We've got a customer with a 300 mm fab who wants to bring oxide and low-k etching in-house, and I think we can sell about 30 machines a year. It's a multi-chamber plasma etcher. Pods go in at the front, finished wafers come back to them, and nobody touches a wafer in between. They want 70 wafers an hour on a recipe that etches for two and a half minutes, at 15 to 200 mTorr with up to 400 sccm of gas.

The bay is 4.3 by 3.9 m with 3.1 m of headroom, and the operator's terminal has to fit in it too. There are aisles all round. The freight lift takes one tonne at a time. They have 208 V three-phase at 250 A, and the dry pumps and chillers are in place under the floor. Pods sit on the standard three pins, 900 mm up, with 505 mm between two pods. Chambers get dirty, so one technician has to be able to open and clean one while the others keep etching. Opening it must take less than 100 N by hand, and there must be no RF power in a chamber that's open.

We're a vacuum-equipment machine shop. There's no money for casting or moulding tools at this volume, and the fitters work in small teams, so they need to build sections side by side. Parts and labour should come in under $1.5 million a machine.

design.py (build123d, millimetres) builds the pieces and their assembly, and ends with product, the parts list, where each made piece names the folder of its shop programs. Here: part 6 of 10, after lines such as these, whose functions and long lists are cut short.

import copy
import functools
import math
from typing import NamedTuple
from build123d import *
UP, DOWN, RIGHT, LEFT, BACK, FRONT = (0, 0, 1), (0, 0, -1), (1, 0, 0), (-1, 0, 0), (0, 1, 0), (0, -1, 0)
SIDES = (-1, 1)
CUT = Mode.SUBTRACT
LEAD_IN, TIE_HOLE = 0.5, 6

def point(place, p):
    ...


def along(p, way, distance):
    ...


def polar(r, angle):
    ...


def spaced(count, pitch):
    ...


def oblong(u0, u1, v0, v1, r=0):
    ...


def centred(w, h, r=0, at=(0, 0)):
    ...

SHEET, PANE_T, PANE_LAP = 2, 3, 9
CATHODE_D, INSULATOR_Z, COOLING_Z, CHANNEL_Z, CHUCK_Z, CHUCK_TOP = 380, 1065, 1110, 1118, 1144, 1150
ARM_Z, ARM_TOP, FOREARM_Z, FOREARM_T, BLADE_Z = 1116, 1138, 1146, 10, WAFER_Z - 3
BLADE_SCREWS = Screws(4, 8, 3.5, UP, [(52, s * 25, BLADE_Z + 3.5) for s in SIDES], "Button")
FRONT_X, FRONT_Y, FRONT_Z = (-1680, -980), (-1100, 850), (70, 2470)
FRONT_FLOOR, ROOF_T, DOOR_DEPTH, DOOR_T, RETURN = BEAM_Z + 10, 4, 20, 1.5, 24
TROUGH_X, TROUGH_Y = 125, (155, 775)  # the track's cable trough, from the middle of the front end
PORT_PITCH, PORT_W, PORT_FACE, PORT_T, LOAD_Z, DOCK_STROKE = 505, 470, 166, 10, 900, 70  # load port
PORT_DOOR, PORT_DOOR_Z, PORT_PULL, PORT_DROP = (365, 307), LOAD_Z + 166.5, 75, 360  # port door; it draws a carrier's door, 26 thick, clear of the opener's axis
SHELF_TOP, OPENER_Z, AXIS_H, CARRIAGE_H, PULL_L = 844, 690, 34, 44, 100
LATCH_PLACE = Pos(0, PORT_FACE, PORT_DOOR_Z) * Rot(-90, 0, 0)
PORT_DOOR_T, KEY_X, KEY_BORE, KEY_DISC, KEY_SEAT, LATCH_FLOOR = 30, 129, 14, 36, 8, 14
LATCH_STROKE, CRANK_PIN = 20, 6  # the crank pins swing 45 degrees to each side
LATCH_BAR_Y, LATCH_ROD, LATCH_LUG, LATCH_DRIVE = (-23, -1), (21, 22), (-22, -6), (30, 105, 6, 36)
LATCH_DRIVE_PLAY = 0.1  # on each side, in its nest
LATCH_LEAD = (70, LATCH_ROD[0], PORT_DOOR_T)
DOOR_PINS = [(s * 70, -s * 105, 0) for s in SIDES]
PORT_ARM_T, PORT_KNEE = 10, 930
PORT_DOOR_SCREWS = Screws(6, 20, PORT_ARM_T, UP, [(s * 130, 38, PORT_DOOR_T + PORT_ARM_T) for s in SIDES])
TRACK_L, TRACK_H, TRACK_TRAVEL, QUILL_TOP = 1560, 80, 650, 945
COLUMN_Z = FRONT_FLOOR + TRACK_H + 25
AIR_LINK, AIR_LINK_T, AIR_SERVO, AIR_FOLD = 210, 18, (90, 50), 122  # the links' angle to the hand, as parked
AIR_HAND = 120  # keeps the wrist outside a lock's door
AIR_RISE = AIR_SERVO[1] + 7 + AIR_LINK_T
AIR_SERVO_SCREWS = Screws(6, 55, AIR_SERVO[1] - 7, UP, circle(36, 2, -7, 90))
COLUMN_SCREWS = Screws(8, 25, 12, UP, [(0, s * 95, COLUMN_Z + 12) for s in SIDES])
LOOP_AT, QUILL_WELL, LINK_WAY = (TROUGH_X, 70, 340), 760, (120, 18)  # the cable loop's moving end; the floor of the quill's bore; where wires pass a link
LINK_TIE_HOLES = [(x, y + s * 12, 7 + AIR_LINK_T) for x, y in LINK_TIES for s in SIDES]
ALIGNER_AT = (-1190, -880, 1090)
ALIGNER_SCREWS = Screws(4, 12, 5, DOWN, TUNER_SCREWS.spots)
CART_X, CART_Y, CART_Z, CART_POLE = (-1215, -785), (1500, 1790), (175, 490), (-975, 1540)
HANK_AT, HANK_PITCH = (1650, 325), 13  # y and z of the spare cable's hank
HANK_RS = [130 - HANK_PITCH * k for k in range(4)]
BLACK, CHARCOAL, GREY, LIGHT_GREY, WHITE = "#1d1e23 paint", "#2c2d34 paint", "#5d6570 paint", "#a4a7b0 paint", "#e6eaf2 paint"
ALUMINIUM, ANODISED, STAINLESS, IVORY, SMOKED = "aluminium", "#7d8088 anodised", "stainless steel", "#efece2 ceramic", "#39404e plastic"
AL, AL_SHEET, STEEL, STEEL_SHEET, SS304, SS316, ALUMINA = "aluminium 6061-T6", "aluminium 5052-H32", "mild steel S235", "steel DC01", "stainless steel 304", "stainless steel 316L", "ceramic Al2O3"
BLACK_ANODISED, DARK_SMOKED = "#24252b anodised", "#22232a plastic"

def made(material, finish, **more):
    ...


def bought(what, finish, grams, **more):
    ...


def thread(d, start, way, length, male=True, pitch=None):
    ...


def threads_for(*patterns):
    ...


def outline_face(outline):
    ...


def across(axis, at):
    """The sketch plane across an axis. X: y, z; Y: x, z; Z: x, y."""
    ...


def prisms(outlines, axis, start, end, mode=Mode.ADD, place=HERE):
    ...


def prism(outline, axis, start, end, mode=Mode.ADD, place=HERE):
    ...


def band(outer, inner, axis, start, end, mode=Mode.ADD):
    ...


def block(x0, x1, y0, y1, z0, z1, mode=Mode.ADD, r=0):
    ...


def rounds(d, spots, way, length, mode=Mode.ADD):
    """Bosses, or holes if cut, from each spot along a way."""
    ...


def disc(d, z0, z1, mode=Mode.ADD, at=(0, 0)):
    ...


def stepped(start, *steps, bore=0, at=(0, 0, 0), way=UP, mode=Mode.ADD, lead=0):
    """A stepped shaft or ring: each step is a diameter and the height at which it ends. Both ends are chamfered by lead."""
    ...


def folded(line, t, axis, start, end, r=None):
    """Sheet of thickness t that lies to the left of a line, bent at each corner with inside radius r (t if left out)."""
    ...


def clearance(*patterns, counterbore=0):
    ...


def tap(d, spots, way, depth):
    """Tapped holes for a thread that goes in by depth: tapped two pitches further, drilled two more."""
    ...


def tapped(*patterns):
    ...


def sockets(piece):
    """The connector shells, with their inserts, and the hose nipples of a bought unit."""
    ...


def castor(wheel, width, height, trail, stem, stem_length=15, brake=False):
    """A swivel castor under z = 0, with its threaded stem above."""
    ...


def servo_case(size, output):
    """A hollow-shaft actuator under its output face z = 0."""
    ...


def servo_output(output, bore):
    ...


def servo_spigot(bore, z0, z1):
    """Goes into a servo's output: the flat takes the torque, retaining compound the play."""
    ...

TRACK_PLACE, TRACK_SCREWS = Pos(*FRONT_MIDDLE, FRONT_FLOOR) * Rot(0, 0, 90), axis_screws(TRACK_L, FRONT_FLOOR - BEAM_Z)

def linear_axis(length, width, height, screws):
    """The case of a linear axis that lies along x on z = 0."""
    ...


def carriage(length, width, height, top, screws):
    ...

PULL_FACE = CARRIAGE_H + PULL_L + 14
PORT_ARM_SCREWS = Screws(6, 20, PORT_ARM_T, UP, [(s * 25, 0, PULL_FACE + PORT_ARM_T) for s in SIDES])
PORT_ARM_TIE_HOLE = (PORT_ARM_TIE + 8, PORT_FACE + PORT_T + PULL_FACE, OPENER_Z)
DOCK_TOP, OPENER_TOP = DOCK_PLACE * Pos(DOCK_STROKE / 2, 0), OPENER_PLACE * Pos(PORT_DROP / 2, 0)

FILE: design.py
@made(AL_SHEET, ALUMINIUM)
def make_port_arm():  # its head covers the door's latch
    y, inner, top = PORT_FACE + PORT_T + PULL_FACE, PORT_FACE + PORT_DOOR_T, PORT_DOOR_Z + 35
    with BuildPart() as part:
        folded([(inner, top), (inner, PORT_KNEE), (y, PORT_KNEE), (y, OPENER_Z - 20)], PORT_ARM_T, "X", -100, 100, r=2 * PORT_ARM_T)
        prism(oblong(-165, 165, PORT_DOOR_Z - 55, top, 10), "Y", inner, inner + PORT_ARM_T)
        clearance(PORT_ARM_SCREWS.moved(OPENER_TOP * Rot(0, 0, 90)), PORT_DOOR_SCREWS.moved(LATCH_PLACE))
        rounds(16, [point(LATCH_PLACE, LATCH_LEAD)], BACK, PORT_ARM_T, CUT)
        rounds(TIE_HOLE, [PORT_ARM_TIE_HOLE], BACK, PORT_ARM_T, CUT)
    return part.part


@made(AL, ANODISED)
def make_port_door():  # with the pins of the port door, and behind them the ways for its latch
    (upper, lower), (rod, _) = LATCH_BAR_Y, LATCH_ROD
    x0, x1, y0, y1 = [face + s * LATCH_DRIVE_PLAY for face, s in zip(LATCH_DRIVE, 2 * SIDES)]
    end, first, last = KEY_X + 28, LATCH_LUG[0] - 7, LATCH_LUG[1] + LATCH_STROKE + 7
    drive_nest = [(last, rod - 6), (x0, rod - 6), (x0, y0, 5), (x1, y0, 5), (x1, y1, 5), (x0, y1, 5), (x0, rod + 6), (last, rod + 6)]
    with BuildPart() as part:
        prism(centred(*PORT_DOOR, 8), "Z", 0, PORT_DOOR_T)
        rounds(9, DOOR_PINS, DOWN, 11)
        prisms([oblong(-168, 168, -140, -45, 15), oblong(-168, 168, 65, 140, 15)], "Z", KEY_SEAT, PORT_DOOR_T, CUT)
        prism([(-end, upper, 5), (end, upper, 5), (end, lower, 5), (last, lower), *drive_nest, (last, y1, 5), (first, y1, 5), (first, lower), (-end, lower, 5)], "Z", LATCH_FLOOR, PORT_DOOR_T, CUT)
        for s in SIDES:
            stepped(0, (KEY_BORE, KEY_SEAT), (KEY_DISC + 1, PORT_DOOR_T), at=(s * KEY_X, 0, 0), mode=CUT)
        tapped(PORT_DOOR_SCREWS)
    return part.part


@made("stainless steel 303", STAINLESS)
def make_latch_key():  # the T key of the port door, with its crank
    with BuildPart() as part:
        stepped(-12, (13, -8), (5, 0), (KEY_BORE - 0.05, KEY_SEAT), (KEY_DISC, LATCH_FLOOR - 0.1))
        prisms([oblong(s * 2, s * 7, -7, 7) for s in SIDES], "Z", -12, -8, CUT)
        disc(CRANK_PIN - 0.06, KEY_SEAT, LATCH_FLOOR + 8, at=(-LATCH_STROKE / 2, -LATCH_STROKE / 2))
    return part.part


@made("PEEK", "#b9a98c plastic")
def make_latch_bar():  # a Scotch yoke that turns both keys
    (upper, lower), (first, last), middle = (LATCH_BAR_Y[0] + 0.05, LATCH_BAR_Y[1] - 0.05), LATCH_LUG, -LATCH_STROKE / 2
    left, right, foot = middle - KEY_X - 12, middle + KEY_X + 12, LATCH_ROD[0] + 10
    with BuildPart() as part:
        prism([(left, upper, 3), (right, upper, 3), (right, lower, 3), (last, lower, 6), (last, foot, 3), (first, foot, 3), (first, lower, 6), (left, lower, 3)], "Z", LATCH_FLOOR, PORT_DOOR_T - 0.1)
        with BuildSketch(Plane.XY.offset(LATCH_FLOOR)), Locations(*[(middle + s * KEY_X, sum(LATCH_BAR_Y) / 2) for s in SIDES]):
            SlotCenterToCenter(5, CRANK_PIN, 90)
        extrude(amount=PORT_DOOR_T, mode=CUT)
        tap(5, [(last, *LATCH_ROD)], LEFT, last - first)
    return part.part


LATCH_ACTUATOR = "linear actuator 24 V 8 W, 20 mm, 200 N, self-locking, with limit switches"


@bought(LATCH_ACTUATOR, "black plastic", 56)
def make_latch_drive():
    with BuildPart() as part:
        block(*LATCH_DRIVE, LATCH_FLOOR, PORT_DOOR_T, r=5)
        rounds(8.1, [(LATCH_DRIVE[0], *LATCH_ROD)], RIGHT, 25 + LATCH_STROKE, CUT)
    return part.part


@bought(LATCH_ACTUATOR, STAINLESS, 20, threads=[thread(5, (LATCH_LUG[1], *LATCH_ROD), LEFT, 12)])
def make_latch_rod():
    with BuildPart() as part:
        stepped(LATCH_LUG[1] - 12, (5, LATCH_LUG[1]), (8, LATCH_DRIVE[0] + 25), at=(0, *LATCH_ROD), way=RIGHT)
    return part.part


# ---- Air robot and aligner
TRACK, COLUMN, AIR_ACTUATOR = ("belt axis 1300 mm on ball rails with 48 V 400 W servo and drive", "lifting column 300 mm with ball screw, braked 48 V 200 W servo and drive, wired through by a 3 A fuse",
                               "servo actuator 48 V 50 W with 50:1 strain wave gear, encoder and drive, bore 24")


@bought(TRACK, ALUMINIUM, 32000, threads=threads_for(TRACK_SCREWS))
def make_robot_track():  # its sleeved cable rolls in a trough, as a chain would shed particles
    with BuildPart() as part:
        linear_axis(TRACK_L, 180, TRACK_H, TRACK_SCREWS)
        block(*TROUGH_Y, -TROUGH_X - 35, 35 - TROUGH_X, 0, 30)
        block(*TROUGH_Y, SHEET - TROUGH_X - 35, 35 - TROUGH_X - SHEET, SHEET, 30, CUT)
        sockets("Robot track")
    return part.part


@bought(TRACK, ALUMINIUM, 3500, threads=threads_for(COLUMN_SCREWS.moved(Pos(0, 0, -FRONT_FLOOR) * Rot(0, 0, 90))))
def make_track_carriage():
    with BuildPart() as part:
        carriage(TRACK_L - 30 - 2 * TRACK_TRAVEL, 180, TRACK_H, COLUMN_Z - FRONT_FLOOR, COLUMN_SCREWS.moved(Pos(0, 0, -FRONT_FLOOR) * Rot(0, 0, 90)))
    return part.part


@bought(COLUMN, WHITE, 14000)
def make_robot_column():
    with BuildPart() as part:
        block(-80, 80, -110, 110, COLUMN_Z, COLUMN_Z + 12, r=10)
        block(-80, 80, -80, 80, COLUMN_Z, 680, r=30)
        disc(110.1, COLUMN_Z + 12, 680, CUT)
        clearance(COLUMN_SCREWS)
        block(60, LOOP_AT[0] + 20, -75, -40, LOOP_AT[2] - 20, LOOP_AT[2] + 30, r=4)  # terminal box
        disc(14, LOOP_AT[2] + 30, LOOP_AT[2] + 42, at=(LOOP_AT[0], -58))  # holder of the arm's fuse
        block(60, LOOP_AT[0] + 20, LOOP_AT[1] - 15, LOOP_AT[1] + 5, LOOP_AT[2] + 5.5, LOOP_AT[2] + 10)
        rounds(TIE_HOLE, [along(LOOP_AT, LEFT, 12)], UP, 10, CUT)
        sockets("Robot column")
    return part.part


@bought(COLUMN, ALUMINIUM, 4000, threads=threads_for(AIR_SERVO_SCREWS.moved(Pos(0, 0, QUILL_TOP + AIR_SERVO[1]))))
def make_robot_quill():
    with BuildPart() as part:
        disc(110, COLUMN_Z + 262, QUILL_TOP)
        disc(56, QUILL_WELL, QUILL_TOP, CUT)
        tapped(AIR_SERVO_SCREWS.moved(Pos(0, 0, QUILL_TOP + AIR_SERVO[1])))
    return part.part


@bought(AIR_ACTUATOR, BLACK_ANODISED, 700)
def make_arm_servo():
    with BuildPart() as part:
        servo_case(AIR_SERVO, 54)
        clearance(AIR_SERVO_SCREWS, counterbore=7)
    return part.part


@bought(AIR_ACTUATOR, STAINLESS, 300)
def make_arm_servo_output():
    with BuildPart() as part:
        servo_output(54, 24)
    return part.part


def link_spigot():
    servo_spigot(24, -16, 6)
    disc(50, 6, 7)


@made(AL, WHITE)
def make_air_link():
    with BuildPart() as part:
        block(-46, AIR_LINK + 46, -46, 46, 7, 7 + AIR_LINK_T, r=45)
        block(50, AIR_LINK - 65, -36, 36, 7, 3 + AIR_LINK_T, CUT, r=10)
        link_spigot()
        rounds(14, [(0, 0, -16), (*LINK_WAY, 0), (AIR_LINK, 0, 0)], UP, 50, CUT)
        rounds(TIE_HOLE, LINK_TIE_HOLES, DOWN, AIR_LINK_T, CUT)
        tapped(AIR_SERVO_SCREWS.moved(Pos(AIR_LINK, 0, AIR_RISE)))
    return part.part


HAND_T = BLADE_Z - (QUILL_TOP + AIR_SERVO[1] + 2 * AIR_RISE)


@made(AL, WHITE)
def make_air_hand():
    with BuildPart() as part:
        block(-35, AIR_HAND + 75, -40, 40, 7, HAND_T, r=20)
        link_spigot()
        tapped(BLADE_SCREWS.moved(Pos(AIR_HAND, 0, HAND_T - BLADE_Z)))
    return part.part


EDGE_SENSOR_X = 175


@made(STEEL, WHITE)
def make_aligner_shelf():
    with BuildPart() as part:
        block(-50, FRONT_X[1] - SHEET - ALIGNER_AT[0], -50, 50, 0, 6)
        disc(38.2, 0, 6, CUT)
        disc(6, 0, 6, CUT, (EDGE_SENSOR_X, 0))
        tapped(ALIGNER_SCREWS)
    return part.part


@made("PEEK", "#b9a98c plastic")
def make_aligner_chuck():  # has no suction: it carries the wafer by friction, on slow ramps
    with BuildPart() as part:
        stepped(10, (20, 54), (44, CHUCK_TOP - ALIGNER_AT[2]), lead=LEAD_IN)
        disc(6.3, 10, 25, CUT)
    return part.part


@bought("through-beam wafer edge sensor 24 V, stud M6", "black plastic", 120, threads=[thread(6, (0, 0, 0), DOWN, 6)])
def make_edge_sensor():
    with BuildPart() as part:
        prism([(-40, 0), (15, 0), (15, 115), (-40, 115), (-40, 95), (-10, 95), (-10, 40), (-40, 40)], "Y", -12, 12)
        disc(6, -6, 0)
    return part.part


# ---- Terminal cart
CART_ARM, CART_TURNS = 285, range(28, 360, 72)
CART_CASTORS = [along(CART_POLE, polar(1, turn), CART_ARM) for turn in CART_TURNS]
FLAP_X = (-1100, -905)
POLE_D, POLE_TOP, SCREEN_Z, KEY_PITCH = 50, 1410, 1448, 19


@made(STEEL, GREY)
def make_cart_floor():
    with BuildPart() as part:
        block(*CART_X, *CART_Y, CART_Z[0] - 15, CART_Z[0], r=4)
        for turn in CART_TURNS:
            prism(oblong(-25, CART_ARM + 25, -25, 25, 20), "Z", CART_Z[0] - 15, CART_Z[0], place=Pos(*CART_POLE) * Rot(0, 0, turn))
        rounds(12, [(*p, CART_Z[0]) for p in CART_CASTORS], DOWN, 15, CUT)
    return part.part


@made(STEEL_SHEET, GREY)
def make_cart_wall():
    (left, right), (near, far) = CART_X, (CART_Y[0] + 2, CART_Y[1] - 2 - 2 * SHEET)
    with BuildPart() as part:
        folded([(left, far), (left, near), (right, near), (right, far)], SHEET, "Z", CART_Z[0], CART_Z[1] - SHEET)
        prism(centred(2 * SHEET, 2 * SHEET, 0, (far, CART_Z[1] - SHEET)), "X", left, right, CUT)
        prisms([centred(14, 5, 2, along(HANK_AT, (0, 1), sum(HANK_RS) / len(HANK_RS) + v)) for v in spaced(3, 2 * HANK_PITCH)], "X", right - SHEET, right, CUT)  # for the hank's straps
    return part.part


@made(STEEL_SHEET, GREY)
def make_cart_hood():
    with BuildPart() as part:
        folded([(CART_Y[1] - 4, CART_Z[0]), (CART_Y[1] - 4, CART_Z[1]), (CART_Y[0] + 2, CART_Z[1])], SHEET, "X", *CART_X)
        disc(POLE_D + 0.4, CART_Z[1] - SHEET, CART_Z[1], CUT, CART_POLE)
    return part.part


@made(STEEL_SHEET, LIGHT_GREY)
def make_cart_flap():
    with BuildPart() as part:
        folded([(CART_Y[1] + SHEET, 420), (CART_Y[1] + SHEET, CART_Z[1] + SHEET), (1580, CART_Z[1] + SHEET)], SHEET, "X", *FLAP_X)
    return part.part


@made(STEEL_SHEET, LIGHT_GREY)
def make_cart_plate():
    with BuildPart() as part:
        prism(oblong(*FLAP_X, CART_Z[0], 250, 8), "Y", CART_Y[1] - 4, CART_Y[1] - 4 + SHEET)
    return part.part


@made(SS304, STAINLESS)
def make_cart_pole():
    with BuildPart() as part:
        stepped(CART_Z[0], (POLE_D, POLE_TOP), bore=POLE_D - 4)
    return part.part


@bought("ribbed plug for tube 50 x 2", "black plastic", 12, material="LDPE")
def make_pole_cap():
    with BuildPart() as part:
        stepped(POLE_TOP - 25, (POLE_D - 3.94, POLE_TOP), (POLE_D, POLE_TOP + 4), lead=1)
        disc(POLE_D - 9, POLE_TOP - 25, POLE_TOP, CUT)
    return part.part


@bought("swivel castor 110 mm with brake, stem M12", "black plastic", 700, threads=[thread(12, (0, 0, 0), UP, 15)])
def make_cart_castor():
    with BuildPart() as part:
        castor(110, 48, CART_Z[0] - 15, 35, 12, brake=True)
    return part.part


def pole_clamp(z):
    disc(POLE_D + 24, z - 30, z + 30)
    disc(POLE_D, z - 100, z + 100, CUT)


@bought("17 inch monitor 12 V 30 W on a spring arm with pole clamp", "black plastic", 7000)
def make_monitor():
    with BuildPart() as part:
        prism([(0, 1180), (-115, 1180, 20), (-160, 1400), (-180, 1400), (-180, 1475), (-90, 1475, 30), (-45, 1230, 10), (0, 1230)], "Y", -22, 22)
        prism(centred(380, 310, 8, (0, SCREEN_Z)), "X", -215, -190)
        prism(centred(338, 270, 0, (0, SCREEN_Z)), "X", -215, -212, CUT)
        loft([across("X", x) * outline_face(centred(w, h, 20, (0, SCREEN_Z))) for x, w, h in ((-190, 340, 270), (-170, 290, 220))])
        prism(centred(115, 115, 8, (0, SCREEN_Z)), "X", -170, -164)
        rounds(56, [(x, -26, z) for x, z in ((-85, 1215), (-122, 1440))], BACK, 52)
        pole_clamp(1205)
    return part.part


@bought("keyboard on a tray and spring arm with pole clamp", "black plastic", 5000)
def make_keyboard():
    with BuildPart() as part:
        prism([(0, 1005), (-90, 1005, 20), (-290, 1170, 20), (-560, 1075), (-560, 1125), (-285, 1240, 30), (-70, 1085, 20), (0, 1055)], "Y", -22, 22)
        rounds(64, [(x, -26, z) for x, z in ((-78, 1045), (-288, 1202))], BACK, 52)
        block(-760, -340, -50, 130, 1050, 1078, r=12)
        with Locations((-550, 76, 1078)), GridLocations(KEY_PITCH, KEY_PITCH, 20, 5):
            Box(15, 15, 10)
        pole_clamp(1030)
    return part.part


@bought("terminal power supply and extender, 12 V 60 W, with pole clamp", "black plastic", 1600)
def make_terminal_supply():
    with BuildPart() as part:
        block(-120, -32, -40, 40, 570, 830, r=12)
        pole_clamp(790)
        sockets("Terminal supply")
    return part.part


@bought("loop handle with pole clamp", STAINLESS, 900)
def make_cart_handle():
    with BuildPart() as part:
        band(oblong(20, 285, -110, 110, 70), oblong(42, 263, -88, 88, 48), "Z", 920, 940)
        pole_clamp(930)
    return part.part


# ---- Putting it together
PLACES, BODIES = {}, {"frame": []}
ORDER, JOINS, JOINTS, STOPS, LOOPS, COUPLES, SPRINGS, DRIVES, TOOLS, CARRIES, HARNESSES = ([] for _ in range(11))
OUT_OF_TRANSFER, OUT_OF_MATCH = [(0, 20, 0), (0, 0, 900)], [(700, 0, 0)]
